**Hand-over: wheel drive for battery refuse trucks**

I visited a regional waste authority that is about to tender for small battery collection trucks: 200 a year, each with two driven wheels, so 400 drives a year. They want an AC electric wheel drive, with motor, gearbox, holding brake and wheel hub as one bolt-on unit.

**Work**
- 3 kW from the truck's 48 V battery and three-phase inverter. At full power the wheel turns at 94 rpm, which is 7 km/h on its 400 mm tyre.
- 250 N m at the wheel for an hour's round, and 600 N m to start on depot ramps.
- With the power off, the wheel holds 600 N m. A dead truck must be freed for towing with hand tools, from the inboard end.
- Each wheel carries 10 kN, and half as much sideways in turns. The tyre's centre lies over the wheel's mounting face.

**Fit**
- Chassis: a 12 mm plate with a 225 mm bore and eight tapped M12 holes on a 245 mm circle. The drive goes in, and is screwed on, from the wheel's side, so its inboard end must pass the bore.
- Outside the plate: 300 mm across at most, with the wheel's face within 230 mm of the plate.
- Wheel: 110 mm centre, five M14 x 1.5 studs on a 160 mm circle.
- Length 650 mm and mass 75 kg at most.
- The inverter reads motor speed and direction on two pulse channels, and winding temperature, through one eight-way plug.

**Surroundings**
A belly pan covers the inboard end, so IP20 is enough there. The wheel end gets road spray and washing, and no water may enter the gearbox.

**Tender terms**
- Bearings and seals in standard sizes, from more than one supplier.
- Brake wear parts changed without opening the gearbox.
- The bid leaves us EUR 2,400 a drive, tooling included.

---

**What the wheel asks for**

A four-pole motor on 80 Hz gives 3 kW at 2,350 rpm. That is 3,000 / 246 rad/s = 12.2 N m. The wheel turns at 94 rpm, so the ratio is 25:1. At 97% a stage the wheel gets 12.2 × 25 × 0.97² = 287 N m, and 717 N m when the motor gives 2.5 times its rated torque.

The worst torque comes from the brake. If it closes on a moving truck, its 38 N m reaches the wheel as 38 × 25 / 0.97² = 1,010 N m. Gears, pins and splines must bear that; the stresses in teeth and splines are still to be worked out.

**Through a 225 mm hole**

A motor beside the gearbox is the first alternative. With a 170 mm stator it could sit only 112.5 − 85 = 27.5 mm off the axis, which still leaves it behind the gearbox and saves no length. So brake, motor, gearbox and hub stand on one axis.

A single planetary stage of 25:1 needs a ring with 24 times the sun's teeth. Even a 14-tooth sun of module 1 asks for a 336 mm ring, and only 300 mm is free. Two stages of 5:1 fit.

**A motor without a housing**

I take an induction motor as a frameless set. A permanent-magnet motor would be lighter, but it generates voltage whenever a dead truck is towed, and its magnets cost money.

The bare stator pack is the frame. Two aluminium end shields are shrunk 0.09 mm onto it, and four M8 bolts tie them together. This saves a housing, and the pack gives its heat straight to the air. The front lugs are only 14 mm long, so the tie bolts get just 8 N m, about 5 kN each. Aluminium outgrows steel, and some 55 K of warming uses up the shrink fit. Whether the bolts alone then keep the shields centred must be worked out before release.

Two 6206-size ball bearings carry the shaft. The rear one is clamped and has the speed sensor built in. The front one floats against a wave washer, so the shaft can grow when hot.

**Holding the wheel from the low-torque end**

A brake on the wheel would have to hold 600 N m. On the motor shaft, ahead of the gears, 24 N m does it, so the brake goes there. It is also the end that a fitter reaches without opening the gearbox.

Six springs of 190 N press a disc with two linings. At a mean radius of 47.5 mm and friction 0.35 they hold 6 × 190 × 2 × 0.0475 × 0.35 = 38 N m. At the lowest friction allowed, 0.28, they hold 30 N m.

Three hollow screwed bushes set the 0.3 mm air gap and take up 2 mm of wear. Two M6 screws, sunk in the rear face, pull the armature off the disc for towing. The same screws hold magnet, springs and armature together as one unit for fitting.

**Two stages in one ring**

Both stages have an 18-tooth sun and three 27-tooth planets of module 2, inside one 72-tooth ring. One hob cuts all the suns and planets, and one broach cuts the ring. The teeth differ only in length: the planets' faces are 16 and 30 mm wide. In a stop the second sun carries 38 × 5 / 0.97 = 196 N m, or 3.6 kN at each planet.

The planets run on needle bearings on pins held at one end. A second-stage pin carries 1,010 / (3 × 0.045) = 7.5 kN, centred 16.2 mm from the carrier. On its 22 mm seat that bends to 116 MPa. Even tripled by the seat's sharp shoulder, this stays under the core's yield of about 590 MPa. A plate on both sides of the planets would halve the lever's effect, but it adds a part and length to each stage.

Suns, planets and pins are case-hardened 16MnCr5. The carriers are cut from S355 plate. Splines join the stages with some play, so that each sun can centre itself between its planets.

The ring is shrunk into the housing. Its fit must carry about 970 N m, the difference between wheel and motor torque. I estimate 1,240 N m at the loosest fit. Four dowels shared with the cover stop it from creeping.

**Carrying the wheel**

Hub and output shaft are one forging of 42CrMo4 at 30 HRC. It runs on two tapered roller bearings, 55 and 50 mm in bore, set back to back and drawn up by a lock nut.

The critical place is the outer bearing's shoulder, 35 mm from the tyre's centre. In a turn it bends with 10 kN × 0.035 m + 5 kN × 0.2 m = 1,350 N m. On 55 mm that is 83 MPa, and about 200 MPa with the notch effect of the 1.5 mm fillet. I estimate the endurance limit at 340 MPa.

Ten M10 screws hold the bearing nose to the housing. At 55 N m they press with about 275 kN, and the joint opens only near 7.8 kN m. A turn puts 1.9 kN m on it.

**Keeping oil and water apart**

A breather could let wash water in, so the gearbox has none. From 20 to 90 °C the air in it gains 1.0 × 70 / 293 = 0.24 bar, and the oil's own growth adds a little. The input seal is therefore a pressure-rated one, seated so that pressure holds it on its shoulder.

The level port keeps the oil 29 mm under the axis, below the input seal's 20 mm outer radius. What still passes the seal leaves through a weep hole in the adapter plate. Water that enters the motor's cable window drains through the lower of two 7 mm holes in the rear shield.

**Processes for 400 a year**

Die-casting tools would not pay at this number. Housing and nose are sand cast in ductile iron, the cover in grey iron, and the shields in A356. Their outer walls are drafted where the mould needs it, and seats, joints and holes are machined. Aluminium for shields and adapter keeps the mass that hangs behind the chassis down, at about a third of iron's density. Only the hub earns a forging.

**Leads**

The winding's three sleeved tails leave a 60 × 30 mm window in the rear shield, and join 35 mm² phase cables outside it. The leads fill less than a third of that window, so a 12.5 mm probe would pass beside them. A ledge on the window's floor therefore closes in on them. It leaves a three-cornered opening for the three 14 mm tails and, beyond a neck 7 mm high, a slot 11 mm high for the winding sensor's lead. A 12.5 mm probe would have to stand in a row with two tails. In a straight row the outer centres lie 14 + 13.25 = 27.3 mm apart, and the opening gives them 25.6 mm. The middle tail would have to dip 5.2 mm below the outer one, but the third tail below leaves it only 2.8 mm. However the tails are pushed aside, at most 11.6 mm stays free. The leads of brake coil, speed sensor and winding sensor join in one braid and end in the eight-way plug.

**Assembly and service**

1. The hub goes into the nose with its bearings, and the lock nut sets their drag.
2. The housing, with the ring shrunk in, is screwed on through the ring's bore.
3. The second stage, first stage, first sun and cover follow.
4. The motor is built apart, gets its adapter, and is pushed into the first sun's spline. A cone on the shaft finds it.
5. The brake comes last, and so comes off first.

**Check against the brief**

- 3 kW, 48 V, 94 rpm: met by the motor's rating and 25:1.
- 250 N m steady: 287 N m, but not shown for the hour. The motor's heat under the belly pan is to be worked out and tested.
- 600 N m to start: 717 N m, if motor and inverter give 2.5 times rated torque. To be tested.
- 600 N m held: 30.3 × 25 = 758 N m at the lowest friction, met.
- Towing release: met, with two screws.
- 10 kN and side load: shaft and nose joint are inside the estimates above. The chassis joint takes 10 × 0.201 + 5 × 0.2 = 3.0 kN m, for which its M12 screws still need a grade and a torque. Bearing life and fatigue are to be tested.
- 225 mm bore: the rigid parts pass as drawn, with 1 mm round the cover's rim. That rim is drawn as cast, and a sand casting's tolerance can use up the 1 mm, so it must be turned. The loose cables loop out to about 128 mm from the axis and must be pressed in to pass, which is to be tested.
- Width 267 of 300 mm, wheel face at 201 of 230 mm, length about 590 of 650 mm with the coil lead's loop: met. Wheel and chassis patterns, five M14 × 1.5 on 160 mm and eight M12 on 245 mm: met.
- Mass: about 65 of 75 kg estimated, met. To be weighed.
- IP20: met. The ledge in the cable window leaves at most 11.6 mm free, and a 12.5 mm probe stays out.
- Gearbox tight against washing: to be tested.
- Inverter signals: met with the sensor bearing, whose two pulse channels share the eight-way plug with the winding sensor.
- Standard bearings and seals: missed for one. The sensor bearing has a single supplier. Before release it must give way to a plain 6206 and a separate two-channel speed sensor. Where that sensor and its pulse ring fit between bearing and brake is still to be worked out. The model still has the sensor bearing. A second source for the pressure-rated input seal is still to be confirmed.
- Brake parts changed with the gearbox closed: met.
- EUR 2,400: not costed, so not shown. Parts and tooling must be priced before the bid. The frameless motor, sand castings, shared gear tools and small brake serve it.

Other weak spots: at its lowest friction the brake only equals the motor's peak torque, and the adapter has just 2.5 mm of rim beside its M10 holes. That rim's strength under the shaking of the overhung motor has yet to be calculated.

design.py (build123d, millimetres) builds the pieces and their assembly, and ends with product, the parts list, where each made piece names the folder of its shop programs. Its other words: bodies: what moves as one, the first standing still; joins: how the copies of a body hold; joints: a tree, each at 0 in the pose drawn; after: joints that move first; stops: copies that meet at the end of a range; couples: gears, screws, belts and cables; springs: their two ends; cables: drawn only; order: each copy with the way it comes from, and how far; show: about six seconds of the product at work; stands: false if it is held, hung or bolted down; mounted: what a wall, door or bench holds; planet: wheels on a carrier; part_of: the larger machine; in_place: wound, tied or threaded where it sits; carries: the load of its use; yearly: how many are made in a year; spec: the ratings, loads, sizes and flows of such a product; drives: what moves each axis; tools: tool points with their payload; tolerances: datums, sizes and fits that matter, by piece. Part 1 of 3:

FILE: design.py
"""Inline electric wheel drive, 3 kW, 48 V: spring brake, induction motor, 25:1 planetary gearbox and wheel hub.

Every piece has its Z along the drive's axis, toward the wheel, and its X toward the cable window; angles count from X.
A name that ends in _Z is a station on that axis, from the brake's rear face. Profiles are (radius, z) corners.
"""
import math

from build123d import *


# ---------------------------------------------------------------- stations
REAR_Z, BAND_Z, FRONT_Z, ADAPTER_Z = 53, 140, 228, 286
COVER_Z, HOUSING_Z, NOSE_Z, WHEEL_Z = 301, 326, 426, 537
CARRIER1_Z, CARRIER2_Z = 340, 391
ROLL = 30

# ---------------------------------------------------------------- fits, on the diameter
SLIDE, SLIP, REGISTER_PLAY, SPIGOT_PLAY, JOURNAL_PLAY = 0.02, 0.04, 0.06, 0.1, 0.3
SEAT, LIGHT_PRESS, PRESS, SHRINK = 0.016, 0.02, 0.04, 0.09
ROTOR_SHRINK = 0.06  # 38 H7/s6: this fit alone carries the rotor's torque
LEAD = 0.5  # lead-in chamfer
DRAFT = 1.2
PITCH = {4: 0.7, 5: 0.8, 6: 1, 8: 1.25, 10: 1.5, 12: 1.75}
CLEAR = {4: 4.5, 6: 6.6, 8: 9, 10: 11, 12: 13}
DRILL_POINT, JIG_POINT = 140, 118  # carbide drills on the mill, twist drills on the drill press

# ---------------------------------------------------------------- brake
BRAKE_R, MAGNET_L, MAGNET_BORE_R = 70, 32, 20
BRAKE_BOLT_R, BRAKE_BOLTS = 62.5, (60, 180, 300)
NOTCH_W, NOTCH_DEPTH = 12, 6
CAP_R, CAP_L, CAP_T = 21, 7, 2  # keeps fingers and dust from the shaft's end
# hot and at 41 V the magnet pulls with 2100 N, and with 1400 N when the linings have worn to a gap of 0.5
COIL_IN_R, COIL_OUT_R, COIL_DEPTH = 33, 51, 21
COIL_R = (COIL_IN_R + COIL_OUT_R) / 2
COIL_LEAD_AT, COIL_LEAD_HOLE, COIL_LEAD_D = 32, 8, 5
GROMMET_D, GROMMET_L, GROMMET_RIM = 8.4, 10, (11, 2)
# six springs of 190 N on two linings hold 38 N m at friction 0.35, and the motor's peak torque at 0.28, the least allowed
SPRING_R, SPRINGS, SPRING_BORE, SPRING_DEPTH = 60.5, range(30, 360, 60), 12.5, 23
SPRING_D, SPRING_WIRE, SPRING_COILS, SPRING_FREE = 12, 2, 7, 31.5
AIR_GAP, ARMATURE_T, DISC_T, LINING_T, COUNTER_T = 0.3, 6.1, 3, 2, 7.7
ARMATURE_R, PLATE_BORE_R, DISC_R, LINING_IN_R = 67.5, 25.5, 55, 40
# three hollow bushes screw into the magnet: a fifth of a turn takes up 0.2 of wear, and their noses centre it on the counter plate
BUSH_D, BUSH_PITCH, BUSH_IN, BUSH_BORE, BUSH_PLAY, WEAR = 10, 1, 11, 6.4, 0.3, 2
BUSH_FLATS, BUSH_HEAD, BUSH_NOSE, NOSE_PLAY = 11, (12.4, 4.5), (8.5, 2.5), 0.2  # (diameter, length)
BUSH_L = AIR_GAP + ARMATURE_T + DISC_T + 2 * LINING_T
# two screws stand in the armature with their heads clear; tightened, they lift it for towing and for fitting the magnet
RELEASE_R, RELEASES, RELEASE_SINK, RELEASE_GAP = 61, (165, 345), (11, 8), 1.6
PLATE_DOWELS, PLATE_DOWEL_DEPTH = (140, 340), 9
COUNTER_Z = REAR_Z - COUNTER_T
DISC_Z = COUNTER_Z - LINING_T - DISC_T
POLE_Z = COUNTER_Z - BUSH_L
MAGNET_Z = POLE_Z - MAGNET_L
BRAKE_HUB_Z, BRAKE_HUB_L, BRAKE_TEETH_L, BRAKE_SLEEVE_R, BRAKE_SHAFT_R = 17, 34, 14, 17, 10
KEY_W, KEY_L, KEY_DEPTH, KEYWAY_TO = 6, 32, 3.5, 12.8  # DIN 6885 A: 59 MPa on the hub's flank in a stop
DUST_Z, DUST_L, DUST_T, DUST_RIB = 29.5, 18, 1.5, 1
DUST_STRETCH, DUST_WAIST = 0.7, 1.1  # the waist drops in between magnet and counter plate
DUST_RIBS = ((0, 1.5), (4.5, 6), (7.5, 13), (16.5, 18))

# ---------------------------------------------------------------- motor
STATOR_R, STATOR_BORE_R, MOTOR_GAP, REGISTER = 85, 51.5, 0.35, 6
CORE_Z = BAND_Z - REGISTER
CORE_L = FRONT_Z + REGISTER - CORE_Z
CLEAT_W, CLEAT_DEPTH = 28, 0.8
SLOTS, SLOT_MOUTH, SLOT_IN, SLOT_OUT = 36, 2.6, (52.6, 4.6), (69, 7.4)  # (radius, width)
LINER_T, WEDGE_T, CUFF = 0.3, 1, 2
END_TURN_L, END_TURN_IN_R, END_TURN_OUT_R = 32, 53, 77
BARS, BAR_IN_R, END_RING_L = 28, 34, 12
ROTOR_R = STATOR_BORE_R - MOTOR_GAP
SHIELD_R, SHIELD_IN_R, SHIELD_FILLET = 89.5, 81, 4
REAR_L, FRONT_L = BAND_Z - REAR_Z, ADAPTER_Z - FRONT_Z
PAD_X, PAD_W, REAR_PAD, FRONT_PAD = 93.5, 92, (74, 4), (51, 2)  # length, radius of the end's corners
TIE_R, TIES = 95, (45, 135, 225, 315)
LUG_X, LUG_W, REAR_LUG_L, FRONT_LUG_L = 104, 19, 38, 14
FRONT_LUG_ROOT = 4  # the short front lugs take the tie bolts' pull in bending, and are rounded into the cup behind
RIB_X, RIB_W, RIBS = 98, 10, (90, 270)
FLUTE_R, FLUTE_DEPTH = 16, 1.5
# the window has no grommet: its outer edge is chamfered, the ledge's edges, drawn sharp, are broken by hand, and the tails that pass them are sleeved and laced to the end turns
WINDOW_Z, WINDOW_L, WINDOW_W, WINDOW_CORNER, WINDOW_FLOOR, WINDOW_EDGE = 87, 30, 60, 6, 70, 91.5
# below this height a ledge leaves only the leads' own gap, (y, z, corner radius), which keeps a 12.5 mm probe out
WINDOW_LEDGE = 84
LEAD_GAP = [(-30, 91, 3), (-18.5, 72, 3), (-8.5, 72, 3), (8.5, 91, 1), (23, 91, 3), (23, 102, 3), (10.5, 102, 2), (8.2, 97.8, 1), (1.1, 102, 3), (-30, 102, WINDOW_CORNER)]
PAD_HOLE_Z, PAD_HOLE_Y = 129.5, 15
DRAIN_Z, DRAIN_D, DRAINS, DRAIN_DEPTH = 129, 7, (180, 180 - ROLL), 12
EARTH_Z, EARTH_AT, EARTH_SEAT, EARTH_SPOT, EARTH_SPACER = 86, 90, 86.5, 18, (14, 13.5)
EARTH_WASHER, EARTH_RIB_R, EARTH_RIB_W = (4.2, 7.5, 0.8), 74, 20  # the rib gives the screw its length of thread
REAR_WALL, REAR_BOSS = 13, (53, 44, 31)  # boss: root radius, top radius, height over the outer face
FRONT_WALL, FRONT_BOSS = 14, (42, 39, 24)
BALL_IN_R, BALL_OUT_R, BALL_W = 15, 31, 16  # 6206
SENSOR_R, SENSOR_W, SENSOR_AT, SENSOR_SLOT, SENSOR_LEAD_D = 29, 6.2, 105, 7.5, 3.5
OUTLET_R, OUTLET_W = 36, 10  # the sensor's lead outlet; the two bearing plates stop it from turning
DISTANCE_L = SENSOR_W + 0.3
GRIP_R, GRIP_D, GRIP_L = 54, 8, 12  # the counter plate squeezes this rubber sleeve onto the sensor's lead
# the outer ring stands NIP proud of the recess, so that the plates clamp it against its circlip
RECESS_R, RECESS_DEPTH, NIP, FRONT_LIP_R = 46, 8.3, 0.3, 16
BORE_CIRCLIP = (32.5, 2.15, 2, 27)  # DIN 472: groove radius, groove width, thickness, inner radius
RETAINER_T, RETAINER_PLAY, RETAINER_BOLT_R, RETAINER_BOLT = 3.04, 0.2, 38, 45
RETAINERS = (SENSOR_AT - 90, SENSOR_AT + 90)
RETAINER_BOLTS = [a + side * RETAINER_BOLT for a in RETAINERS for side in (-1, 1)]
REAR_BALL_Z, FRONT_BALL_Z, WAVE_L = REAR_Z + RECESS_DEPTH - NIP, 264, 2
SHAFT_Z, SHAFT_R, ROTOR_SEAT_R, COLLAR_R, COLLAR_L = 13, 18, 19, 21.5, 6
MOTOR_SPIGOT_R, MOTOR_SPIGOT_L, MOTOR_BOLT_R = 55, 6, 75  # 110 mm spigot of IEC 60072 B14, long enough to chuck on

# ---------------------------------------------------------------- adapter and input cover
ADAPTER_R, ADAPTER_FLAT, ADAPTER_T = 105.5, 92.5, COVER_Z - ADAPTER_Z
ADAPTER_BOLT_R, ADAPTER_BOLTS = 97.5, (-36, 84, 144, 264)
SINK_D, SINK_DEPTH = 14.5, 8.5
WEEP_AT, WEEP_D = 180, 7  # oil that passes the input seal drips out here, and not into the motor
COVER_R, COVER_RIM_R, COVER_L, COVER_FLARE = 103.5, 111.5, HOUSING_Z - COVER_Z, 7
COVER_BOLT_R, COVER_BOLTS = 96, (-16, 20, 56, 110, 164, 200, 236, 290)
SCALLOP_W, SCALLOP_DEPTH, SCALLOP_CORNER = 22, 13, 2.3
COVER_BOSS_X, COVER_BOSS_R = 107.5, 20
PLUGS, PLUG_BOSS_X, PLUG_BOSS_W = (0, 180), 107, 24  # filler and drain: the drive is mounted with its window up
PLUG_Z, PLUG_SEAT, PLUG_FLAT_L, PLUG_D, PLUG_PITCH, PLUG_TAP = 309, 103.5, 19, 10, 1, 11  # port for DIN 908 M10x1
LEVEL_AT, LEVEL_SEAT, LEVEL_SPOT = 250, 101, 18  # level port: the oil stands at the wheel bearings' lowest rollers
PORTS = [*((PLUG_SEAT, a) for a in PLUGS), (LEVEL_SEAT, LEVEL_AT)]
COVER_SPIGOT_R, COVER_SPIGOT_L, COVER_WEB, COVER_IN_R = 65, 6, 8, 73
SEAL_BOSS_R, COVER_HOLLOW_R = 24, 57  # cast between seal and spigot
INPUT_SEAL = (12.5, 20, 7)  # shaft radius, bore radius, width; DIN 3760

# ---------------------------------------------------------------- housing, nose and hub
HOUSING_L, BARREL_R = 100, 93
PILOT_R, PILOT_L, FLANGE_T, FLANGE_R = 112.5, 10, 24, 118.5
LOBES, LOBE_X, LOBE_R, LOBE_BLEND = range(0, 360, 45), 133.5, 14, 30
CHASSIS_BOLT_R = 122.5  # eight M12 from the wheel's side into the chassis, so that no head covers a plug
SHOULDER_R, SHOULDER_L = 107, 10
RING_R, RING_L, SPIGOT_L, COVER_REGISTER_L = 84, 71, 5, 5.3
# the register alone locates the cover: the dowels have play in it, and only stop the shrunk ring from creeping
DOWEL_R, DOWELS, DOWEL_D, DOWEL_L, DOWEL_DEPTH, DOWEL_PLAY = 79, [42.5 + 90 * k for k in range(4)], 5, 16, 8, 0.4
ORING_CORD, ORING_ROOM = 2, (2.8, 1.5)
# the nose screws go in and come out through the ring gear's bore; their joint stays shut to 7800 N m
WEB_IN_R, WEB_T, WEB_ROOM_R, NOSE_BOLT_R, NOSE_BOLTS = 51.5, 14, 70.5, 61, range(0, 360, 36)
NOSE_L, NOSE_BAND, NOSE_STEP, NOSE_TIP = 89, (94, 24), (89, 29), (80.5, 79)
NOSE_BOSS_R, NOSE_REGISTER_L = 59, 17
INNER_TAPER, INNER_TAPER_Z = (25, 40, 20, 15.5), 439  # 32010: bore radius, outer radius, width, cup width
OUTER_TAPER, OUTER_TAPER_Z = (27.5, 45, 23, 17.5), 479  # 32011
OUTPUT_SEAL, OUTPUT_SEAL_Z = (37.5, 50, 10), 504  # DIN 3760
SLEEVE_IN_R, SLEEVE_L, WEB_FILLET = 33, 15.5, 2.3  # the seal's ground track, and the fillet that it clears
# the lock nut draws the bearings up to 2.3 to 5.6 N m of drag, and a tab is bent into it
NUT_PITCH, NUT_R, NUT_FACE_R, NUT_L, NUT_SLOT = 1.5, 35, 30.5, 11, (6, 2.5)  # KM 10, M50x1.5
TAB_T, TAB_R, TABS, TAB_W, TONGUE = 1.25, 37, 13, 5, (6, 22.5)  # MB 10; tongue: width, inner radius
TONGUE_SLOT, THREAD_RELIEF = (6.4, 22.2), (23.8, 4)  # width, floor radius; floor radius, length
HUB_FILLET = 1.5  # the largest that the outer cone clears
HUB_HRC = 30  # hub and shaft are one forging, which is normalised, quenched and tempered right through before it is machined
SKIRT_Z, SKIRT_R, SKIRT_IN_R, HUB_R, HUB_RIM = 502, 86.5, 82.5, 95, 10
HUB_WEB, WHEEL_PILOT_R, WHEEL_PILOT_L = 19, 55, 6  # wheel face 5 x 160 with a 110 mm centre
DISH_R, DISH_FLOOR_R, DISH_DEPTH = 47, 20, 14
STUD_R, STUDS, STUD_D, STUD_PITCH, STUD_IN, STUD_OUT = 80, range(-25, 335, 72), 14, 1.5, 18, 32
RIVETS, RIVET_Z, RIVET_D, RIVET_L = (-72, -45), 476, 2, 5
RATING_L, RATING_ARC, RATING_T = 26, 34, 0.5
MOTOR_LABEL_Z, MOTOR_LABEL_AT, MOTOR_LABEL = 166, -11, (50, 46, 0.2)  # length, arc, thickness
BRAKE_LABEL_Z, BRAKE_LABEL_AT, BRAKE_LABEL = 12, 29, (10, 45, 0.2)
# DIN 471 rings by shaft radius: groove radius, groove width, thickness, outer radius
CIRCLIP = {10: (9.5, 1.3, 1.2, 12.5), 15: (14.3, 1.6, 1.5, 18)}
AXIS_H = (LOBE_X - LOBE_R) * math.cos(math.radians(45 - ROLL)) + LOBE_R

# ---------------------------------------------------------------- gears and splines: (module, teeth)
SUN, PLANET, RING = (2, 18), (2, 27), (2, 72)
MOTOR_SPLINE, OUTPUT_SPLINE = (1, 20), (1.5, 30)
BRAKE_SPLINE = OUTPUT_SPLINE  # one hob and one broach cut both
PRESSURE_ANGLE, BACKLASH = 20, 0.08  # off each wheel, as the flanks stay unground after hardening
STAGE = 1 + RING[1] / SUN[1]
ORBIT_R = SUN[0] * (SUN[1] + PLANET[1]) / 2
FIRST = dict(z=CARRIER1_Z, angles=(0, 120, 240), face=16, plate=14, pin=10, seat=9, head=15, bore=13, needle=16, washer=17.5)
SECOND = dict(z=CARRIER2_Z, angles=(60, 180, 300), face=30, plate=22, pin=12.5, seat=11, head=18, bore=16, needle=26, washer=21)
FLOAT, WASHER_T, PIN_HEAD = 0.2, 1, 3
END_FLOAT = 1.2  # behind the first sun: takes up the lengths of stator pack, casings and bearings, and the shaft's growth
ARM_R, WAIST_R, WAIST_BLEND = 19, 36, 25
ROLL_PIN_D, ROLL_PIN_L = 4, 16  # driven right into a planet's pin, it lets that be pressed out
PIN_FLAT, PIN_HOLE_D = 2, 4.3  # the press tool takes a pin by the flat on its head, which lines its cross hole up with the carrier's
CARRIER_HUB_R, CARRIER_HUB_L = 31, 13
THRUST_R, THRUST_T, THRUST_BODY_R, THRUST_L, THRUST_ROOM_R = 23, 2, 9, 12, 25
JOURNAL_R, JOURNAL_L, POCKET_DEPTH = 6, 11, 12  # loose pilots: under load the second sun centres itself between its planets
SUN1_Z, SUN1_SLEEVE_R, SUN1_FACE, SUN2_SPLINE_R = 311, 15, 18, 18.8
SUN1_L = CARRIER1_Z - FLOAT - SUN1_Z
SUN2_Z = CARRIER1_Z + THRUST_T
SUN2_L = CARRIER2_Z - FLOAT - SUN2_Z
MOTOR_NECK_R, MOTOR_SPLINE_Z, MOTOR_TEETH_L, OUTPUT_NECK_R = 8.6, 321, 10, 20.5
SPLINE_NOSE = [(9.6, 12), (9.6, 14), (7.5, 17)]  # a pilot and a cone ahead of the teeth find the first sun from 3 mm off centre
MOTOR_SPLINE_L = SPLINE_NOSE[-1][1]
HUB_Z = CARRIER2_Z + THRUST_T
HUB_L = WHEEL_Z - HUB_Z

# ---------------------------------------------------------------- ratings
WATTS, RPM, STAGE_EFFICIENCY, OVERLOAD, WHEEL_LOAD = 3000, 2350, 0.97, 2.5, 10000
MOTOR_TORQUE = WATTS / (RPM * math.pi / 30)
WHEEL_TORQUE = MOTOR_TORQUE * (STAGE * STAGE_EFFICIENCY) ** 2
BRAKE_TORQUE = 38
STOP_TORQUE = BRAKE_TORQUE * (STAGE / STAGE_EFFICIENCY) ** 2


# ================================================================ features
FOOT = (Align.CENTER, Align.CENTER, Align.MIN)
OUTWARD = (Align.MIN, Align.CENTER)
UP = (0, 0, 1)


def polar(radius, angle):
    return radius * math.cos(math.radians(angle)), radius * math.sin(math.radians(angle))


def around(radius, angles, z=0, back=False):
    """Places on a circle; their Z points to the wheel, or back to the brake."""
    return [Rot(0, 0, a) * Pos(radius, 0, z) * Rot(180 * back, 0, 0) for a in angles]


def radial(radius, angles, z, lean=0):
    """Places whose Z points away from the axis."""
    return [Rot(0, 0, a) * Pos(radius, 0, z) * Rot(0, 90 - lean, 0) for a in angles]


def section(corners):
    """Half section of a round piece; a corner's third number rounds it."""
    with BuildSketch(Plane.XZ) as half:
        Polygon(*[c[:2] for c in corners], align=None)
        for c in corners:
            if len(c) == 3:
                fillet(half.vertices().sort_by_distance((*c[:2], 0))[0], c[2])
    return half.sketch


def land(radius, z0, z1, start=LEAD, end=LEAD):
    """A diameter from z0 to z1 with its chamfers; negative chamfers open a bore."""
    first = [(radius - start, z0), (radius, z0 + abs(start))] if start else [(radius, z0)]
    last = [(radius, z1 - abs(end)), (radius - end, z1)] if end else [(radius, z1)]
    return first + last


def bore(radius, z0, z1, start=LEAD, end=LEAD):
    return land(radius, z0, z1, -start, -end)


def turned(outside, inside=None):
    """Half section between an outer and an inner profile, both listed toward the wheel."""
    inside = inside or [(0, outside[0][1]), (0, outside[-1][1])]
    return section(outside + inside[::-1])


def ring(inner, outer, z0, z1):
    return section([(inner, z0), (outer, z0), (outer, z1), (inner, z1)])


def relief(floor, z0, z1):
    """Half section of a groove with round corners in the hub's shaft."""
    return section([(floor, z0, HUB_FILLET), (NUT_R, z0), (NUT_R, z1), (floor, z1, HUB_FILLET)])


def moved(profile, by):
    return [(c[0], c[1] + by, *c[2:]) for c in profile]


def tap_drill(size, pitch=None):
    return round(size - (pitch or PITCH[size]) + 0.01, 1)


def drilled(diameter, depth, thread=0, thread_depth=0, tip=DRILL_POINT):
    """The room of a drilled hole with its point, and of its thread, down from z = 0."""
    r = diameter / 2
    mouth = [(thread / 2, 0), (thread / 2, -thread_depth), (r, -thread_depth)] if thread else [(r, 0)]
    with BuildPart() as hole:
        revolve(section([(0, 0), *mouth, (r, -depth), (0, -depth - r / math.tan(math.radians(tip / 2)))]), Axis.Z)
    return hole.part


def reamed(diameter, depth):
    return drilled(round(diameter - 0.2, 1), depth + 1, diameter, depth)


def tip_radius(gear):
    return gear[0] * (gear[1] / 2 + 1)


def flank(gear, low, high, thicker):
    """(radius, half angle of the tooth) along an involute flank."""
    module, teeth = gear
    pressure = math.radians(PRESSURE_ANGLE)
    base = module * teeth / 2 * math.cos(pressure)
    points = []
    for step in range(6):
        r = low + (high - low) * step / 5
        roll = math.acos(min(base / r, 1))
        half = (math.pi / 2 + thicker / module) / teeth + math.tan(pressure) - pressure - math.tan(roll) + roll
        points.append((r, math.degrees(half)))
    return points


def tooth_gaps(gear, z):
    """The gaps of a hobbed wheel that has a tooth on X."""
    module, teeth = gear
    root, half = module * (teeth / 2 - 1.25), 180 / teeth
    side = flank(gear, root + 0.5 * module, tip_radius(gear) + 0.15 * module, -BACKLASH)
    left, right = [polar(r, half - a) for r, a in side], [polar(r, a - half) for r, a in side]
    with BuildSketch() as gap:
        with BuildLine():
            Spline(*left)
            Line(left[-1], right[-1])
            Spline(*right)
            ThreePointArc(right[0], (root, 0), left[0])
        make_face()
    with BuildSketch(Plane.XY.offset(z)) as gaps:
        with PolarLocations(0, teeth, half):
            add(gap.sketch)
    return gaps.sketch


def broach(gear, low, high, play):
    """The opening inside inner teeth that reach from radius high in to low, with a gap on X."""
    side, step = flank(gear, low, high, play), 360 / gear[1]
    rise, fall = [polar(r, -a) for r, a in side], [polar(r, a) for r, a in side[::-1]]
    with BuildLine() as pitch:
        Spline(*rise)
        Line(rise[-1], fall[0])
        Spline(*fall)
        Line(fall[-1], polar(low, step - side[0][1]))
    with BuildSketch() as opening:
        add(Face(Wire([Rot(0, 0, k * step) * edge for k in range(gear[1]) for edge in pitch.edges()])))
    return opening.sketch


# inner teeth: gear, tip radius, root radius, play
# the ring's teeth are broached, for want of a gear shaper
RING_TEETH = (RING, 70, 74.5, BACKLASH)
SUN1_TEETH = (MOTOR_SPLINE, 9.6, 11.15, SLIP)
CARRIER1_TEETH = (SUN, 17.1, SUN2_SPLINE_R + 0.4, SLIP)
CARRIER2_TEETH = (OUTPUT_SPLINE, 21.7, 24.2, SLIP)
DISC_TEETH = CARRIER2_TEETH
# blind threads: drill, its depth, thread, its depth
RETAINER_HOLE = (tap_drill(4), 13, 4, 10.5)
BUSH_HOLE = (tap_drill(BUSH_D, BUSH_PITCH), BUSH_IN + WEAR + 4, BUSH_D, BUSH_IN + WEAR + 2)
ADAPTER_HOLE = (tap_drill(10), COVER_L + 0.5, 10, 20)
HOUSING_HOLE = (tap_drill(10), 25, 10, 21)
NOSE_HOLE = (tap_drill(10), 23, 10, 19)
STUD_HOLE = (tap_drill(STUD_D, STUD_PITCH), STUD_IN + 5, STUD_D, STUD_IN + 2.5)
PLUG_HOLE = (tap_drill(PLUG_D, PLUG_PITCH), PLUG_SEAT - COVER_IN_R + 5, PLUG_D, PLUG_TAP)


# ================================================================ brake
MAGNET_OUT, MAGNET_IN = land(BRAKE_R, 0, MAGNET_L, 1), bore(CAP_R, 0, CAP_L, end=0) + bore(MAGNET_BORE_R, CAP_L, MAGNET_L, start=0)
BRAKE_TEETH_START = BRAKE_HUB_L - BRAKE_TEETH_L
BRAKE_HUB_OUT = land(BRAKE_SLEEVE_R, 0, BRAKE_TEETH_START, end=0) + land(tip_radius(BRAKE_SPLINE), BRAKE_TEETH_START, BRAKE_HUB_L, 1)
BRAKE_HUB_IN = bore(BRAKE_SHAFT_R, 0, BRAKE_HUB_L)
BUSH_OUT = (land(BUSH_D / 2, -BUSH_IN, BUSH_L - BUSH_HEAD[1], 0.7, 0) + land(BUSH_HEAD[0] / 2, BUSH_L - BUSH_HEAD[1], BUSH_L, 0.3, 0.3)
            + land(BUSH_NOSE[0] / 2, BUSH_L, BUSH_L + BUSH_NOSE[1], start=0))


def make_magnet_body():
    with BuildPart() as body:
        revolve(turned(MAGNET_OUT, MAGNET_IN), Axis.Z)
        revolve(ring(COIL_IN_R, COIL_OUT_R, MAGNET_L - COIL_DEPTH, MAGNET_L), Axis.Z, mode=Mode.SUBTRACT)
        with Locations(*around(SPRING_R, SPRINGS, MAGNET_L)):
            Hole(SPRING_BORE / 2, SPRING_DEPTH)
        with Locations(*around(BRAKE_BOLT_R, BRAKE_BOLTS, MAGNET_L)):
            Hole(CLEAR[6] / 2)
            add(drilled(*BUSH_HOLE), mode=Mode.SUBTRACT)
            Hole((BUSH_D + BUSH_PLAY) / 2, WEAR + 1)
        with Locations(*around(RELEASE_R, RELEASES, back=True)):
            CounterBoreHole(CLEAR[6] / 2, RELEASE_SINK[0] / 2, RELEASE_SINK[1])
        with Locations(*around(COIL_R, [COIL_LEAD_AT])):
            Hole(COIL_LEAD_HOLE / 2)
        with BuildSketch():
            with Locations(*around(BRAKE_R, BRAKE_BOLTS)):
                SlotCenterToCenter(2 * (BRAKE_R - BRAKE_BOLT_R), NOTCH_W)
        extrude(amount=NOTCH_DEPTH, mode=Mode.SUBTRACT)
    return body.part


def armature_outline():
    with BuildSketch() as outline:
        Circle(ARMATURE_R)
        with Locations(*around(BRAKE_R, BRAKE_BOLTS)):
            SlotCenterToCenter(2 * (BRAKE_R - BRAKE_BOLT_R), BUSH_D + BUSH_PLAY, mode=Mode.SUBTRACT)
        fillet([v for v in outline.vertices() if math.hypot(v.X, v.Y) > ARMATURE_R - 1 and abs(v.Y) > 1], 1)
        Circle(PLATE_BORE_R, mode=Mode.SUBTRACT)
    return outline.sketch


def make_armature():
    with BuildPart() as plate:
        extrude(armature_outline(), ARMATURE_T, UP)
        with Locations(*around(RELEASE_R, RELEASES)):
            Hole(6 / 2)
    return plate.part


def make_counter_plate():
    with BuildPart() as plate:
        revolve(ring(PLATE_BORE_R, BRAKE_R, 0, COUNTER_T), Axis.Z)
        with Locations(*around(BRAKE_BOLT_R, BRAKE_BOLTS)):
            Hole((BUSH_NOSE[0] + NOSE_PLAY) / 2)
        with Locations(*around(BRAKE_BOLT_R, PLATE_DOWELS)):
            Hole((DOWEL_D + NOSE_PLAY) / 2)
    return plate.part


def make_brake_disc():
    with BuildPart() as disc:
        Cylinder(DISC_R, DISC_T, align=FOOT)
        extrude(broach(*DISC_TEETH), DISC_T, UP, mode=Mode.SUBTRACT)
    return disc.part


def make_brake_hub():
    with BuildPart() as hub:
        revolve(turned(BRAKE_HUB_OUT, BRAKE_HUB_IN), Axis.Z)
        extrude(tooth_gaps(BRAKE_SPLINE, BRAKE_TEETH_START), BRAKE_TEETH_L, UP, mode=Mode.SUBTRACT)
        with BuildSketch():
            Rectangle(KEYWAY_TO, KEY_W, align=OUTWARD)
        extrude(amount=BRAKE_HUB_L, mode=Mode.SUBTRACT)
    return hub.part


def make_spacer_bush():
    with BuildPart() as bush:
        revolve(turned(BUSH_OUT), Axis.Z)
        with BuildSketch(Plane.XY.offset(-BUSH_IN)):
            RegularPolygon(BUSH_FLATS / 2, 6, major_radius=False, rotation=30)
        extrude(amount=BUSH_IN + BUSH_L + BUSH_NOSE[1], mode=Mode.INTERSECT)
        Hole(BUSH_BORE / 2)
    return bush.part


def make_dust_band():
    with BuildPart() as band:
        revolve(ring(BRAKE_R - DUST_STRETCH, BRAKE_R + DUST_T, 0, DUST_L), Axis.Z)
        revolve(ring(BRAKE_R - DUST_WAIST, BRAKE_R, POLE_Z - DUST_Z + 0.2, COUNTER_Z - DUST_Z - 0.2), Axis.Z)
        for z0, z1 in DUST_RIBS:
            revolve(ring(BRAKE_R, BRAKE_R + DUST_T + DUST_RIB, z0, z1), Axis.Z)
    return band.part


# ================================================================ motor
def on_circle(sketch, radius):
    """The corners that a lug, lobe or boss makes with a circle."""
    arcs = [e for e in sketch.edges() if abs((e @ 0.3).length - radius) < 0.001 and abs((e @ 0.6).length - radius) < 0.001]
    return [v for v in sketch.vertices() if sum(v in e.vertices() for e in arcs) == 1]


def shield_pad(mouth, way, length, corner):
    """The flat pad on a shield's X side, drafted from the mouth."""
    slope, end = math.tan(math.radians(DRAFT)), mouth + way * length
    wide, narrow = PAD_W / 2, PAD_W / 2 - length * slope
    with BuildPart() as pad:
        with BuildSketch(Plane.YZ) as outline:
            Polygon((-wide, mouth), (wide, mouth), (narrow, end), (-narrow, end), align=None)
            fillet([v for v in outline.vertices() if abs(v.X) < wide - 0.1], corner)
        extrude(amount=PAD_X + 1, dir=(1, 0, 0))
        split(bisect_by=Plane((PAD_X, 0, mouth), z_dir=(1, 0, way * slope)), keep=Keep.BOTTOM)
        fillet([e for e in pad.faces().sort_by(Axis.X)[-1].edges() if abs(e.center().Z - mouth) > 1], 1)
    return pad.part


def shield_flute(length, root):
    """The room of the flute that runs on from a tie lug's back."""
    foot = (FLUTE_R, 0, root) if root else (FLUTE_R, 0)
    with BuildPart() as room:
        revolve(turned([foot, (FLUTE_R + length * math.tan(math.radians(DRAFT)), length)]), Axis.Z)
    return room.part


def shield_casting(mouth, end, lug_l, pad, wall, boss, root=0):
    """An end shield as cast: a cup from its mouth to its end face, with lugs, side ribs, a flat pad and a bearing boss; root rounds the lugs' backs into it."""
    length, way = abs(end - mouth), math.copysign(1, end - mouth)
    slope = math.tan(math.radians(DRAFT))
    floor, top = end - way * wall, end - way * boss[2]
    back, back_r = mouth + way * lug_l, SHIELD_R - lug_l * slope
    with BuildPart() as cup:
        revolve(section([(0, mouth), (SHIELD_R, mouth), (SHIELD_R - length * slope, end), (0, end)]), Axis.Z)
        with BuildSketch(Plane((0, 0, mouth), (1, 0, 0), (0, 0, -way))) as lugs:
            Circle(SHIELD_R - 0.5)
            with Locations(*around(0, TIES)):
                Rectangle(LUG_X, LUG_W, align=OUTWARD)
            with Locations(*around(0, RIBS)):
                Rectangle(RIB_X, RIB_W, align=OUTWARD)
            fillet(on_circle(lugs, SHIELD_R - 0.5), SHIELD_FILLET)
            fillet([v for v in lugs.vertices() if math.hypot(v.X, v.Y) > RIB_X], 2)
        extrude(amount=-lug_l - root, taper=DRAFT)
        if root:
            revolve(section([(back_r, back, root), (LUG_X + 1, back), (LUG_X + 1, end), (SHIELD_R - length * slope, end)]), Axis.Z, mode=Mode.SUBTRACT)
        add(shield_pad(mouth, way, *pad))
        with Locations(*around(back_r - FLUTE_DEPTH + FLUTE_R, TIES, back + way * root, way < 0)):
            add(shield_flute(length - lug_l - root, root), mode=Mode.SUBTRACT)
        revolve(section([(0, mouth), (SHIELD_IN_R, mouth), (SHIELD_IN_R - 1.5 * (length - wall) * slope, floor, SHIELD_FILLET),
                         (boss[0], floor, SHIELD_FILLET), (boss[1], top, 2), (0, top)]), Axis.Z, mode=Mode.SUBTRACT)
    return cup.part


def rear_casting():
    with BuildPart() as cup:
        add(shield_casting(REAR_L, 0, REAR_LUG_L, REAR_PAD, REAR_WALL, REAR_BOSS))
        with BuildSketch(Plane.XY.offset(REAR_WALL)):
            with Locations(*around(EARTH_RIB_R, [EARTH_AT])):
                RectangleRounded(STATOR_R - EARTH_RIB_R, EARTH_RIB_W, 2, align=OUTWARD)
        extrude(amount=EARTH_Z + EARTH_RIB_W / 2 - REAR_Z - REAR_WALL, taper=DRAFT)
    return cup.part


def front_casting():
    return shield_casting(0, FRONT_L, FRONT_LUG_L, FRONT_PAD, FRONT_WALL, FRONT_BOSS, FRONT_LUG_ROOT)


# the stator is the motor's frame: both registers grip it, and each shield's register and bearing seat are bored in one chucking
REGISTER_R = STATOR_R - SHRINK / 2
REAR_RECESS = bore(RECESS_R, 0, RECESS_DEPTH, end=0)
REAR_SEAT = bore(BALL_OUT_R - LIGHT_PRESS / 2, RECESS_DEPTH, REAR_BOSS[2])
REAR_GROOVE_END = REAR_BALL_Z + BALL_W + BORE_CIRCLIP[2] - REAR_Z
REAR_GROOVE = (BORE_CIRCLIP[0], REAR_GROOVE_END - BORE_CIRCLIP[1], REAR_GROOVE_END)
REAR_REGISTER = bore(REGISTER_R, REAR_L - REGISTER, REAR_L, start=0)
DRAIN_PLACES = radial(SHIELD_R, DRAINS, DRAIN_Z - REAR_Z)
FRONT_FLOOR = FRONT_BALL_Z + BALL_W + WAVE_L - FRONT_Z
FRONT_SEAT = (bore(BALL_OUT_R + SLIDE / 2, FRONT_L - FRONT_BOSS[2], FRONT_FLOOR, end=0)
              + bore(FRONT_LIP_R, FRONT_FLOOR, FRONT_L + MOTOR_SPIGOT_L, 0, 0))
FRONT_REGISTER = bore(REGISTER_R, 0, REGISTER, end=0)
FRONT_SPIGOT = land(MOTOR_SPIGOT_R - REGISTER_PLAY / 2, FRONT_L, FRONT_L + MOTOR_SPIGOT_L, start=0)


def make_rear_shield():
    with BuildPart() as shield:
        add(rear_casting())
        revolve(turned(REAR_RECESS + REAR_SEAT), Axis.Z, mode=Mode.SUBTRACT)
        revolve(ring(0, *REAR_GROOVE), Axis.Z, mode=Mode.SUBTRACT)
        revolve(turned(REAR_REGISTER), Axis.Z, mode=Mode.SUBTRACT)
        with Locations(*around(TIE_R, TIES)):
            Hole(CLEAR[8] / 2)
        with Locations(*around(BRAKE_BOLT_R, BRAKE_BOLTS)):
            Hole(6 / 2)
        with Locations(*around(BRAKE_BOLT_R, PLATE_DOWELS, back=True)):
            add(reamed(DOWEL_D - LIGHT_PRESS, PLATE_DOWEL_DEPTH), mode=Mode.SUBTRACT)
        with Locations(*around(RETAINER_BOLT_R, RETAINER_BOLTS, RECESS_DEPTH, back=True)):
            add(drilled(*RETAINER_HOLE), mode=Mode.SUBTRACT)
        with BuildSketch():
            with Locations(*around(0, [SENSOR_AT])):
                Rectangle(SHIELD_R, SENSOR_SLOT, align=OUTWARD)
        extrude(amount=SENSOR_SLOT, mode=Mode.SUBTRACT)
        with BuildSketch(Plane.YZ.offset(WINDOW_LEDGE)):
            with Locations((0, WINDOW_Z - REAR_Z)):
                RectangleRounded(WINDOW_W, WINDOW_L, WINDOW_CORNER)
        extrude(amount=PAD_X - WINDOW_LEDGE, mode=Mode.SUBTRACT)
        lead_gap = Pos(WINDOW_FLOOR, 0, -REAR_Z) * Rot(0, 0, 90) * section(LEAD_GAP)
        extrude(lead_gap, WINDOW_LEDGE - WINDOW_FLOOR, (1, 0, 0), mode=Mode.SUBTRACT)
        with BuildSketch(Plane.YZ.offset(WINDOW_FLOOR)):
            with Locations((-PAD_HOLE_Y, PAD_HOLE_Z - REAR_Z), (PAD_HOLE_Y, PAD_HOLE_Z - REAR_Z)):
                Circle(5 / 2)
        extrude(amount=PAD_X - WINDOW_FLOOR, mode=Mode.SUBTRACT)
        with BuildSketch(Plane.YZ.offset(WINDOW_EDGE)):
            with Locations((0, WINDOW_Z - REAR_Z)):
                RectangleRounded(WINDOW_W, WINDOW_L, WINDOW_CORNER)
        extrude(amount=PAD_X - WINDOW_EDGE, taper=-45, mode=Mode.SUBTRACT)
        with Locations(*radial(EARTH_SEAT, [EARTH_AT], EARTH_Z - REAR_Z)):
            Cylinder(EARTH_SPOT / 2, 5, align=FOOT, mode=Mode.SUBTRACT)
            Hole(8 / 2, EARTH_SEAT - WINDOW_FLOOR)
        with Locations(*DRAIN_PLACES):
            Hole(DRAIN_D / 2, DRAIN_DEPTH)
    return shield.part


def make_front_shield():
    with BuildPart() as shield:
        add(front_casting())
        revolve(turned(FRONT_SPIGOT), Axis.Z)
        revolve(turned(FRONT_SEAT), Axis.Z, mode=Mode.SUBTRACT)
        revolve(turned(FRONT_REGISTER), Axis.Z, mode=Mode.SUBTRACT)
        with Locations(*around(TIE_R, TIES)):
            Hole(8 / 2)
        with Locations(*around(MOTOR_BOLT_R, TIES, FRONT_L)):
            Hole(8 / 2, FRONT_WALL + SHIELD_FILLET)
    return shield.part


def groove(radius, z, way):
    """A circlip's groove, from its flank at z along way."""
    floor, width = CIRCLIP[radius][:2]
    return floor, *sorted((z, z + way * width))


SHAFT_OUT = moved(
    land(BRAKE_SHAFT_R + SEAT / 2, SHAFT_Z, BRAKE_HUB_Z + BRAKE_HUB_L, end=0)
    + land(BALL_IN_R + SEAT / 2, BRAKE_HUB_Z + BRAKE_HUB_L, REAR_BALL_Z + BALL_W, end=0)
    + land(SHAFT_R, REAR_BALL_Z + BALL_W, CORE_Z - 2, end=0)
    + land(ROTOR_SEAT_R + ROTOR_SHRINK / 2, CORE_Z - 2, CORE_Z + CORE_L, end=0)
    + land(COLLAR_R, CORE_Z + CORE_L, CORE_Z + CORE_L + COLLAR_L)
    + land(SHAFT_R, CORE_Z + CORE_L + COLLAR_L, FRONT_BALL_Z, start=0)
    + land(BALL_IN_R + SEAT / 2, FRONT_BALL_Z, FRONT_BALL_Z + BALL_W + 1, start=0)
    + land(INPUT_SEAL[0], FRONT_BALL_Z + BALL_W + 1, SUN1_Z - END_FLOAT, 0, 1)
    + land(MOTOR_NECK_R, SUN1_Z - END_FLOAT, MOTOR_SPLINE_Z, 0, 0)
    + land(tip_radius(MOTOR_SPLINE), MOTOR_SPLINE_Z, MOTOR_SPLINE_Z + MOTOR_TEETH_L, 0, 0) + moved(SPLINE_NOSE, MOTOR_SPLINE_Z)
    + land(JOURNAL_R - JOURNAL_PLAY / 2, MOTOR_SPLINE_Z + MOTOR_SPLINE_L, CARRIER1_Z + JOURNAL_L, start=0), -SHAFT_Z)
SHAFT_GROOVES = [groove(BRAKE_SHAFT_R, BRAKE_HUB_Z - SHAFT_Z, -1), groove(BALL_IN_R, REAR_BALL_Z - DISTANCE_L - SHAFT_Z, -1)]
KEY_Z = BRAKE_HUB_Z + BRAKE_HUB_L / 2


def make_motor_shaft():
    with BuildPart() as shaft:
        revolve(turned(SHAFT_OUT), Axis.Z)
        for floor, z0, z1 in SHAFT_GROOVES:
            revolve(ring(floor, SHAFT_R, z0, z1), Axis.Z, mode=Mode.SUBTRACT)
        extrude(tooth_gaps(MOTOR_SPLINE, MOTOR_SPLINE_Z - SHAFT_Z), MOTOR_SPLINE_L, UP, mode=Mode.SUBTRACT)
        with BuildSketch(Plane.YZ.offset(BRAKE_SHAFT_R - KEY_DEPTH)):
            with Locations((0, KEY_Z - SHAFT_Z)):
                SlotOverall(KEY_L, KEY_W, rotation=90)
        extrude(amount=KEY_W, mode=Mode.SUBTRACT)
    return shaft.part


def make_bearing_plate():
    with BuildPart() as plate:
        with BuildSketch() as outline:
            Circle(RECESS_R - RETAINER_PLAY)
            Circle(SENSOR_R + RETAINER_PLAY, mode=Mode.SUBTRACT)
            with Locations((OUTLET_W / 2 + RETAINER_PLAY, 0)):
                Rectangle(RECESS_R, 2 * RECESS_R, align=OUTWARD, mode=Mode.INTERSECT)
            fillet([v for v in outline.vertices() if abs(v.Y) > 1], 1)
            with Locations(*around(RETAINER_BOLT_R, (-RETAINER_BOLT, RETAINER_BOLT))):
                Circle(CLEAR[4] / 2, mode=Mode.SUBTRACT)
        extrude(amount=RETAINER_T, dir=UP)
    return plate.part


DISTANCE_OUT, DISTANCE_IN = land(SHAFT_R, 0, DISTANCE_L), bore(BALL_IN_R + SPIGOT_PLAY / 2, 0, DISTANCE_L, 0, 0)
EARTH_OUT = land(EARTH_SPACER[0] / 2, 0, EARTH_SPACER[1])


def make_distance_ring():
    """Reaches through the sensor bearing's pulse ring, so that press and circlip bear on its inner ring alone."""
    with BuildPart() as spacer:
        revolve(turned(DISTANCE_OUT, DISTANCE_IN), Axis.Z)
    return spacer.part


def make_earth_spacer():
    with BuildPart() as spacer:
        revolve(turned(EARTH_OUT), Axis.Z)
        Hole(CLEAR[8] / 2)
    return spacer.part


# ================================================================ gearbox casing
ADAPTER_OUT = land(ADAPTER_R, 0, ADAPTER_T)
ADAPTER_STEP = ADAPTER_T - COVER_SPIGOT_L - 0.5
WEEP_L = ADAPTER_R - MOTOR_SPIGOT_R + 1
ADAPTER_IN = bore(MOTOR_SPIGOT_R, 0, ADAPTER_STEP) + bore(COVER_SPIGOT_R, ADAPTER_STEP, ADAPTER_T, start=0)


def make_adapter_plate():
    with BuildPart() as plate:
        revolve(turned(ADAPTER_OUT, ADAPTER_IN), Axis.Z)
        split(bisect_by=Plane.YZ.offset(ADAPTER_FLAT), keep=Keep.BOTTOM)
        with Locations(*around(ADAPTER_BOLT_R, ADAPTER_BOLTS)):
            Hole(CLEAR[10] / 2)
        with Locations(*around(MOTOR_BOLT_R, TIES, ADAPTER_T)):
            CounterBoreHole(CLEAR[8] / 2, SINK_D / 2, SINK_DEPTH)
        with Locations(*radial(ADAPTER_R, [WEEP_AT], ADAPTER_T / 2)):
            Hole(WEEP_D / 2, WEEP_L)
    return plate.part


COVER_SPIGOT = land(COVER_SPIGOT_R - REGISTER_PLAY / 2, -COVER_SPIGOT_L, 0, end=0)
SEAL_FLOOR = COVER_WEB - INPUT_SEAL[2] - 1  # the seal goes in from the oil's side, so that pressure holds it on its shoulder
COVER_SEAT = bore(INPUT_SEAL[1] - 4, -COVER_SPIGOT_L, SEAL_FLOOR, 0, 0) + bore(INPUT_SEAL[1], SEAL_FLOOR, COVER_WEB, start=0)
COVER_REGISTER = bore(RING_R + (SHRINK + REGISTER_PLAY) / 2, COVER_L - COVER_REGISTER_L, COVER_L, start=0)


def cover_casting():
    with BuildPart() as cover:
        with BuildSketch(Plane.XY.offset(COVER_L)) as outline:
            Circle(COVER_R)
            with Locations(*around(COVER_BOSS_X - COVER_BOSS_R, ADAPTER_BOLTS)):
                Circle(COVER_BOSS_R)
            with Locations(*around(COVER_BOLT_R, COVER_BOLTS)):
                Circle(SCALLOP_W / 2 - 1)
            with Locations(*around(0, PLUGS)):
                RectangleRounded(PLUG_BOSS_X, PLUG_BOSS_W, 6, align=OUTWARD)
            fillet(on_circle(outline, COVER_R), 5)
        extrude(amount=-COVER_L, taper=DRAFT)
        heel = COVER_L - 3
        revolve(section([(0, COVER_L), (COVER_RIM_R, COVER_L), (COVER_RIM_R - 0.1, heel + 0.5), (COVER_R - 1, heel - 2, COVER_FLARE),
                         (COVER_R - 1.5, SCALLOP_DEPTH), (0, SCALLOP_DEPTH)]), Axis.Z)
        revolve(section([(0, COVER_WEB), (COVER_IN_R - 0.7, COVER_WEB, 3), (COVER_IN_R, COVER_L), (0, COVER_L)]), Axis.Z, mode=Mode.SUBTRACT)
    return cover.part


def cover_hollow():
    mouth = -COVER_SPIGOT_L - 3
    return section([(SEAL_BOSS_R - 1, mouth), (SEAL_BOSS_R, 0, 2), (COVER_HOLLOW_R, 0, 2), (COVER_HOLLOW_R + 1, mouth)])


def scallop():
    with BuildPart() as room:
        with BuildSketch():
            SlotCenterToCenter(2 * (COVER_RIM_R - COVER_BOLT_R), SCALLOP_W)
        extrude(amount=SCALLOP_DEPTH)
        fillet(room.faces().sort_by(Axis.Z)[-1].edges(), SCALLOP_CORNER)
    return room.part


def make_input_cover():
    with BuildPart() as cover:
        add(cover_casting())
        revolve(turned(COVER_SPIGOT), Axis.Z)
        revolve(cover_hollow(), Axis.Z, mode=Mode.SUBTRACT)
        revolve(turned(COVER_SEAT), Axis.Z, mode=Mode.SUBTRACT)
        revolve(turned(COVER_REGISTER), Axis.Z, mode=Mode.SUBTRACT)
        with Locations(*around(COVER_RIM_R, COVER_BOLTS)):
            add(scallop(), mode=Mode.SUBTRACT)
        with Locations(*around(COVER_BOLT_R, COVER_BOLTS)):
            Hole(CLEAR[10] / 2)
        with Locations(*around(ADAPTER_BOLT_R, ADAPTER_BOLTS, back=True)):
            add(drilled(*ADAPTER_HOLE), mode=Mode.SUBTRACT)
        with Locations(*around(DOWEL_R, DOWELS, COVER_L - COVER_REGISTER_L)):
            add(drilled(DOWEL_D + DOWEL_PLAY, DOWEL_DEPTH + 0.5), mode=Mode.SUBTRACT)
        with BuildSketch():
            with Locations(*around(PLUG_SEAT, PLUGS)):
                Rectangle(COVER_RIM_R - PLUG_SEAT, 2 * PLUG_BOSS_W, align=OUTWARD)
        extrude(amount=PLUG_FLAT_L, mode=Mode.SUBTRACT)
        with Locations(*radial(LEVEL_SEAT, [LEVEL_AT], PLUG_Z - COVER_Z)):
            Cylinder(LEVEL_SPOT / 2, COVER_RIM_R - LEVEL_SEAT, align=FOOT, mode=Mode.SUBTRACT)
        with Locations(*[radial(seat, [a], PLUG_Z - COVER_Z)[0] for seat, a in PORTS]):
            add(drilled(*PLUG_HOLE), mode=Mode.SUBTRACT)
    return cover.part


FLANGE_END = PILOT_L + FLANGE_T
WEB_END = HOUSING_L + NOSE_REGISTER_L
WEB_START = WEB_END - WEB_T
HOUSING_PILOT = land(PILOT_R - SPIGOT_PLAY / 2, 0, PILOT_L, end=0)
HOUSING_SHOULDER = [(SHOULDER_R + 4, PILOT_L), (SHOULDER_R + 4, FLANGE_END), (SHOULDER_R, FLANGE_END, 3), (SHOULDER_R - 0.5, FLANGE_END + SHOULDER_L)]
HOUSING_BARREL = land(BARREL_R, FLANGE_END + SHOULDER_L, HOUSING_L, 0, 1) + land(RING_R - REGISTER_PLAY / 2, HOUSING_L, WEB_END, 0, 1)
HOUSING_IN = (bore(RING_R + ORING_ROOM[0], 0, ORING_ROOM[1], 0, 0)
              + bore(RING_R, ORING_ROOM[1], RING_L - SPIGOT_L, end=0)
              + bore(RING_R - 2.5, RING_L - SPIGOT_L, HOUSING_L - WEB_T, 0, 0)
              + [(WEB_ROOM_R, HOUSING_L), (WEB_ROOM_R, WEB_START, 1)]
              + bore(WEB_IN_R, WEB_START, WEB_END))


def flange_outline(z):
    with BuildSketch(Plane.XY.offset(z)) as outline:
        Circle(FLANGE_R)
        with Locations(*around(LOBE_X - LOBE_R, LOBES)):
            Circle(LOBE_R)
        fillet(on_circle(outline, FLANGE_R), LOBE_BLEND)
    return outline.sketch

def make_gear_housing():
    with BuildPart() as housing:
        extrude(flange_outline(PILOT_L), FLANGE_T, taper=DRAFT)
        revolve(turned(HOUSING_PILOT), Axis.Z)
        revolve(turned(HOUSING_SHOULDER + HOUSING_BARREL), Axis.Z)
        revolve(turned(HOUSING_IN), Axis.Z, mode=Mode.SUBTRACT)
        with Locations(*around(CHASSIS_BOLT_R, LOBES)):
            Hole(CLEAR[12] / 2)
        with Locations(*around(NOSE_BOLT_R, NOSE_BOLTS)):
            Hole(CLEAR[10] / 2)
        with Locations(*around(COVER_BOLT_R, COVER_BOLTS, back=True)):
            add(drilled(*HOUSING_HOLE), mode=Mode.SUBTRACT)
    return housing.part


NOSE_SEAM = 0.1  # the housing's web bears; the outer seam stays open
NOSE_EDGE = [(NOSE_BAND[0] - 0.5, NOSE_SEAM), (NOSE_BAND[0] + 0.5, NOSE_SEAM + 1)]
NOSE_SKIN = [(*NOSE_BAND, 4), (*NOSE_STEP, 5), NOSE_TIP]
NOSE_BOSS = land(NOSE_BOSS_R, NOSE_TIP[1], NOSE_L, start=0)
NOSE_REGISTER = bore(RING_R + ORING_ROOM[0], NOSE_SEAM, ORING_ROOM[1], 0, 0) + bore(RING_R, ORING_ROOM[1], NOSE_REGISTER_L, end=0)
NOSE_IN = moved(bore(INNER_TAPER[1] - PRESS / 2, NOSE_Z + NOSE_REGISTER_L, INNER_TAPER_Z + INNER_TAPER[2], end=0)
                + bore(INNER_TAPER[1] - 3.5, INNER_TAPER_Z + INNER_TAPER[2], OUTER_TAPER_Z - 4, 0, 0)
                + bore(OUTER_TAPER[1] - 4, OUTER_TAPER_Z - 4, OUTER_TAPER_Z, 0, 0)
                + bore(OUTER_TAPER[1] - PRESS / 2, OUTER_TAPER_Z, OUTPUT_SEAL_Z, start=0)
                + bore(OUTPUT_SEAL[1], OUTPUT_SEAL_Z, NOSE_Z + NOSE_L, start=0), -NOSE_Z)
NOSE_SLOPE = (NOSE_STEP[0] - NOSE_TIP[0]) / (NOSE_TIP[1] - NOSE_STEP[1])


def nose_radius(z):
    return NOSE_STEP[0] - (z - NOSE_STEP[1]) * NOSE_SLOPE


RIVET_PLACES = [place * Pos(0, 0, RATING_T) for place in radial(nose_radius(RIVET_Z - NOSE_Z), RIVETS, RIVET_Z - NOSE_Z, math.degrees(math.atan(NOSE_SLOPE)))]


def make_bearing_nose():
    with BuildPart() as nose:
        revolve(turned(NOSE_EDGE + NOSE_SKIN + NOSE_BOSS, NOSE_REGISTER + NOSE_IN), Axis.Z)
        with Locations(*around(NOSE_BOLT_R, NOSE_BOLTS, NOSE_REGISTER_L, back=True)):
            add(drilled(*NOSE_HOLE), mode=Mode.SUBTRACT)
        with Locations(*RIVET_PLACES):
            add(drilled(RIVET_D, RIVET_L + 1, tip=JIG_POINT), mode=Mode.SUBTRACT)
    return nose.part


NECK_Z = CARRIER2_Z + SECOND["plate"]
THREAD_Z, THREAD_END_Z, HUB_SHOULDER_Z = NECK_Z + CARRIER_HUB_L, INNER_TAPER_Z + 0.5, OUTER_TAPER_Z + OUTER_TAPER[2]
HUB_SHAFT = moved(land(tip_radius(OUTPUT_SPLINE), HUB_Z, THREAD_Z, end=0)
                  + land(INNER_TAPER[0], THREAD_Z + 1, THREAD_END_Z + 1, 0, 0)
                  + land(INNER_TAPER[0] + SEAT / 2, THREAD_END_Z + 3, INNER_TAPER_Z + INNER_TAPER[2] + 3, 0, 0)
                  + land(OUTER_TAPER[0] - 1, INNER_TAPER_Z + INNER_TAPER[2] + 6, OUTER_TAPER_Z - 3, 0, 0)
                  + [(OUTER_TAPER[0] + SEAT / 2, OUTER_TAPER_Z - 1), (OUTER_TAPER[0] + SEAT / 2, HUB_SHOULDER_Z, HUB_FILLET)]
                  + [(SLEEVE_IN_R - LEAD, HUB_SHOULDER_Z), (SLEEVE_IN_R + SHRINK / 2, HUB_SHOULDER_Z + LEAD),
                     (SLEEVE_IN_R + SHRINK / 2, WHEEL_Z - HUB_WEB, WEB_FILLET)], -HUB_Z)
HUB_RELIEFS = [(OUTPUT_NECK_R, NECK_Z - HUB_FILLET - HUB_Z, THREAD_Z - HUB_Z),
               (THREAD_RELIEF[0], THREAD_END_Z - HUB_Z, THREAD_END_Z + THREAD_RELIEF[1] - HUB_Z)]
TONGUE_SLOT_L = THREAD_END_Z - HUB_Z  # from the shaft's end, over one tooth of the spline
SKIRT_FLOOR_Z = NOSE_Z + NOSE_TIP[1] + 2
HUB_RECESS = moved([(NOSE_BOSS_R + 3, WHEEL_Z - HUB_WEB), (NOSE_BOSS_R + 3, SKIRT_FLOOR_Z + 5), (NOSE_BOSS_R + 8, SKIRT_FLOOR_Z),
                    (SKIRT_IN_R, SKIRT_FLOOR_Z), (SKIRT_IN_R, SKIRT_Z)], -HUB_Z)
HUB_OUT = moved([(SKIRT_R - LEAD, SKIRT_Z), (SKIRT_R, SKIRT_Z + LEAD), *land(HUB_R, WHEEL_Z - HUB_RIM, WHEEL_Z, 0, 1.5),
                 *land(WHEEL_PILOT_R - 0.1, WHEEL_Z, WHEEL_Z + WHEEL_PILOT_L, 0, 1)], -HUB_Z)
HUB_DISH = moved([(DISH_FLOOR_R, -DISH_DEPTH, 10), (DISH_R, 0)], HUB_L + WHEEL_PILOT_L)
BUSH_POCKET = bore(THRUST_BODY_R, 0, POCKET_DEPTH, end=0)


def make_wheel_hub():
    with BuildPart() as hub:
        revolve(turned(HUB_SHAFT + HUB_RECESS + HUB_OUT), Axis.Z)
        revolve(turned(BUSH_POCKET), Axis.Z, mode=Mode.SUBTRACT)
        revolve(turned(HUB_DISH), Axis.Z, mode=Mode.SUBTRACT)
        for floor, z0, z1 in HUB_RELIEFS:
            revolve(relief(floor, z0, z1), Axis.Z, mode=Mode.SUBTRACT)
        with BuildSketch(Plane.YZ.offset(TONGUE_SLOT[1])):
            SlotCenterPoint((0, TONGUE_SLOT_L / 2), (0, TONGUE_SLOT_L), TONGUE_SLOT[0])
        extrude(amount=NUT_R - TONGUE_SLOT[1], mode=Mode.SUBTRACT)
        extrude(tooth_gaps(OUTPUT_SPLINE, 0), NECK_Z - HUB_Z, UP, mode=Mode.SUBTRACT)
        with Locations(*around(STUD_R, STUDS, HUB_L)):
            add(drilled(*STUD_HOLE, tip=JIG_POINT), mode=Mode.SUBTRACT)
    return hub.part


# ================================================================ gear train
RING_OUT, RING_IN = land(RING_R + SHRINK / 2, 0, RING_L, 0.8, 0.8), bore(RING_TEETH[1] + 0.1, 0, RING_L)
SUN1_OUT = land(SUN1_SLEEVE_R, 0, SUN1_L - SUN1_FACE, end=0) + land(tip_radius(SUN), SUN1_L - SUN1_FACE, SUN1_L)
SUN1_IN = bore(SUN1_TEETH[1] + 0.1, 0, SUN1_L, 1)
SUN2_STEP = FIRST["plate"] - THRUST_T
SUN2_OUT = (land(SUN2_SPLINE_R, 0, SUN2_STEP, end=0) + land(tip_radius(SUN), SUN2_STEP, SUN2_L, start=0)
            + land(JOURNAL_R - JOURNAL_PLAY / 2, SUN2_L, SUN2_L + JOURNAL_L, start=0))
CARRIER_R = ORBIT_R + ARM_R
THRUST_OUT = land(THRUST_R, 0, THRUST_T, 0.3, 0) + land(THRUST_BODY_R + PRESS / 2, THRUST_T, THRUST_L, start=0)
THRUST_IN = bore(JOURNAL_R, 0, THRUST_L, end=0)
SLEEVE_OUT, SLEEVE_IN = land(OUTPUT_SEAL[0], 0, SLEEVE_L, 1), bore(SLEEVE_IN_R, 0, SLEEVE_L, end=WEB_FILLET)
CARRIER_HUB = land(CARRIER_HUB_R, SECOND["plate"], SECOND["plate"] + CARRIER_HUB_L, start=0)


def make_ring_gear():
    with BuildPart() as gear:
        revolve(turned(RING_OUT, RING_IN), Axis.Z)
        extrude(broach(*RING_TEETH), RING_L, UP, mode=Mode.SUBTRACT)
        with Locations(*around(DOWEL_R, DOWELS, back=True)):
            add(reamed(DOWEL_D - LIGHT_PRESS, DOWEL_DEPTH), mode=Mode.SUBTRACT)
    return gear.part


def make_first_sun():
    with BuildPart() as sun:
        revolve(turned(SUN1_OUT, SUN1_IN), Axis.Z)
        extrude(tooth_gaps(SUN, SUN1_L - SUN1_FACE), SUN1_FACE, UP, mode=Mode.SUBTRACT)
        extrude(broach(*SUN1_TEETH), SUN1_L, UP, mode=Mode.SUBTRACT)
    return sun.part


def make_second_sun():
    """Its teeth, turned down at the rear, are the spline that the first carrier drives."""
    with BuildPart() as sun:
        revolve(turned(SUN2_OUT), Axis.Z)
        revolve(turned(BUSH_POCKET), Axis.Z, mode=Mode.SUBTRACT)
        extrude(tooth_gaps(SUN, 0), SUN2_L, UP, mode=Mode.SUBTRACT)
    return sun.part


def planet_profiles(stage):
    return land(tip_radius(PLANET), 0, stage["face"]), bore(stage["bore"] - LIGHT_PRESS / 2, 0, stage["face"])


def planet(stage):
    with BuildPart() as wheel:
        revolve(turned(*planet_profiles(stage)), Axis.Z)
        extrude(tooth_gaps(PLANET, 0), stage["face"], UP, mode=Mode.SUBTRACT)
    return wheel.part


def make_first_planet():
    return planet(FIRST)
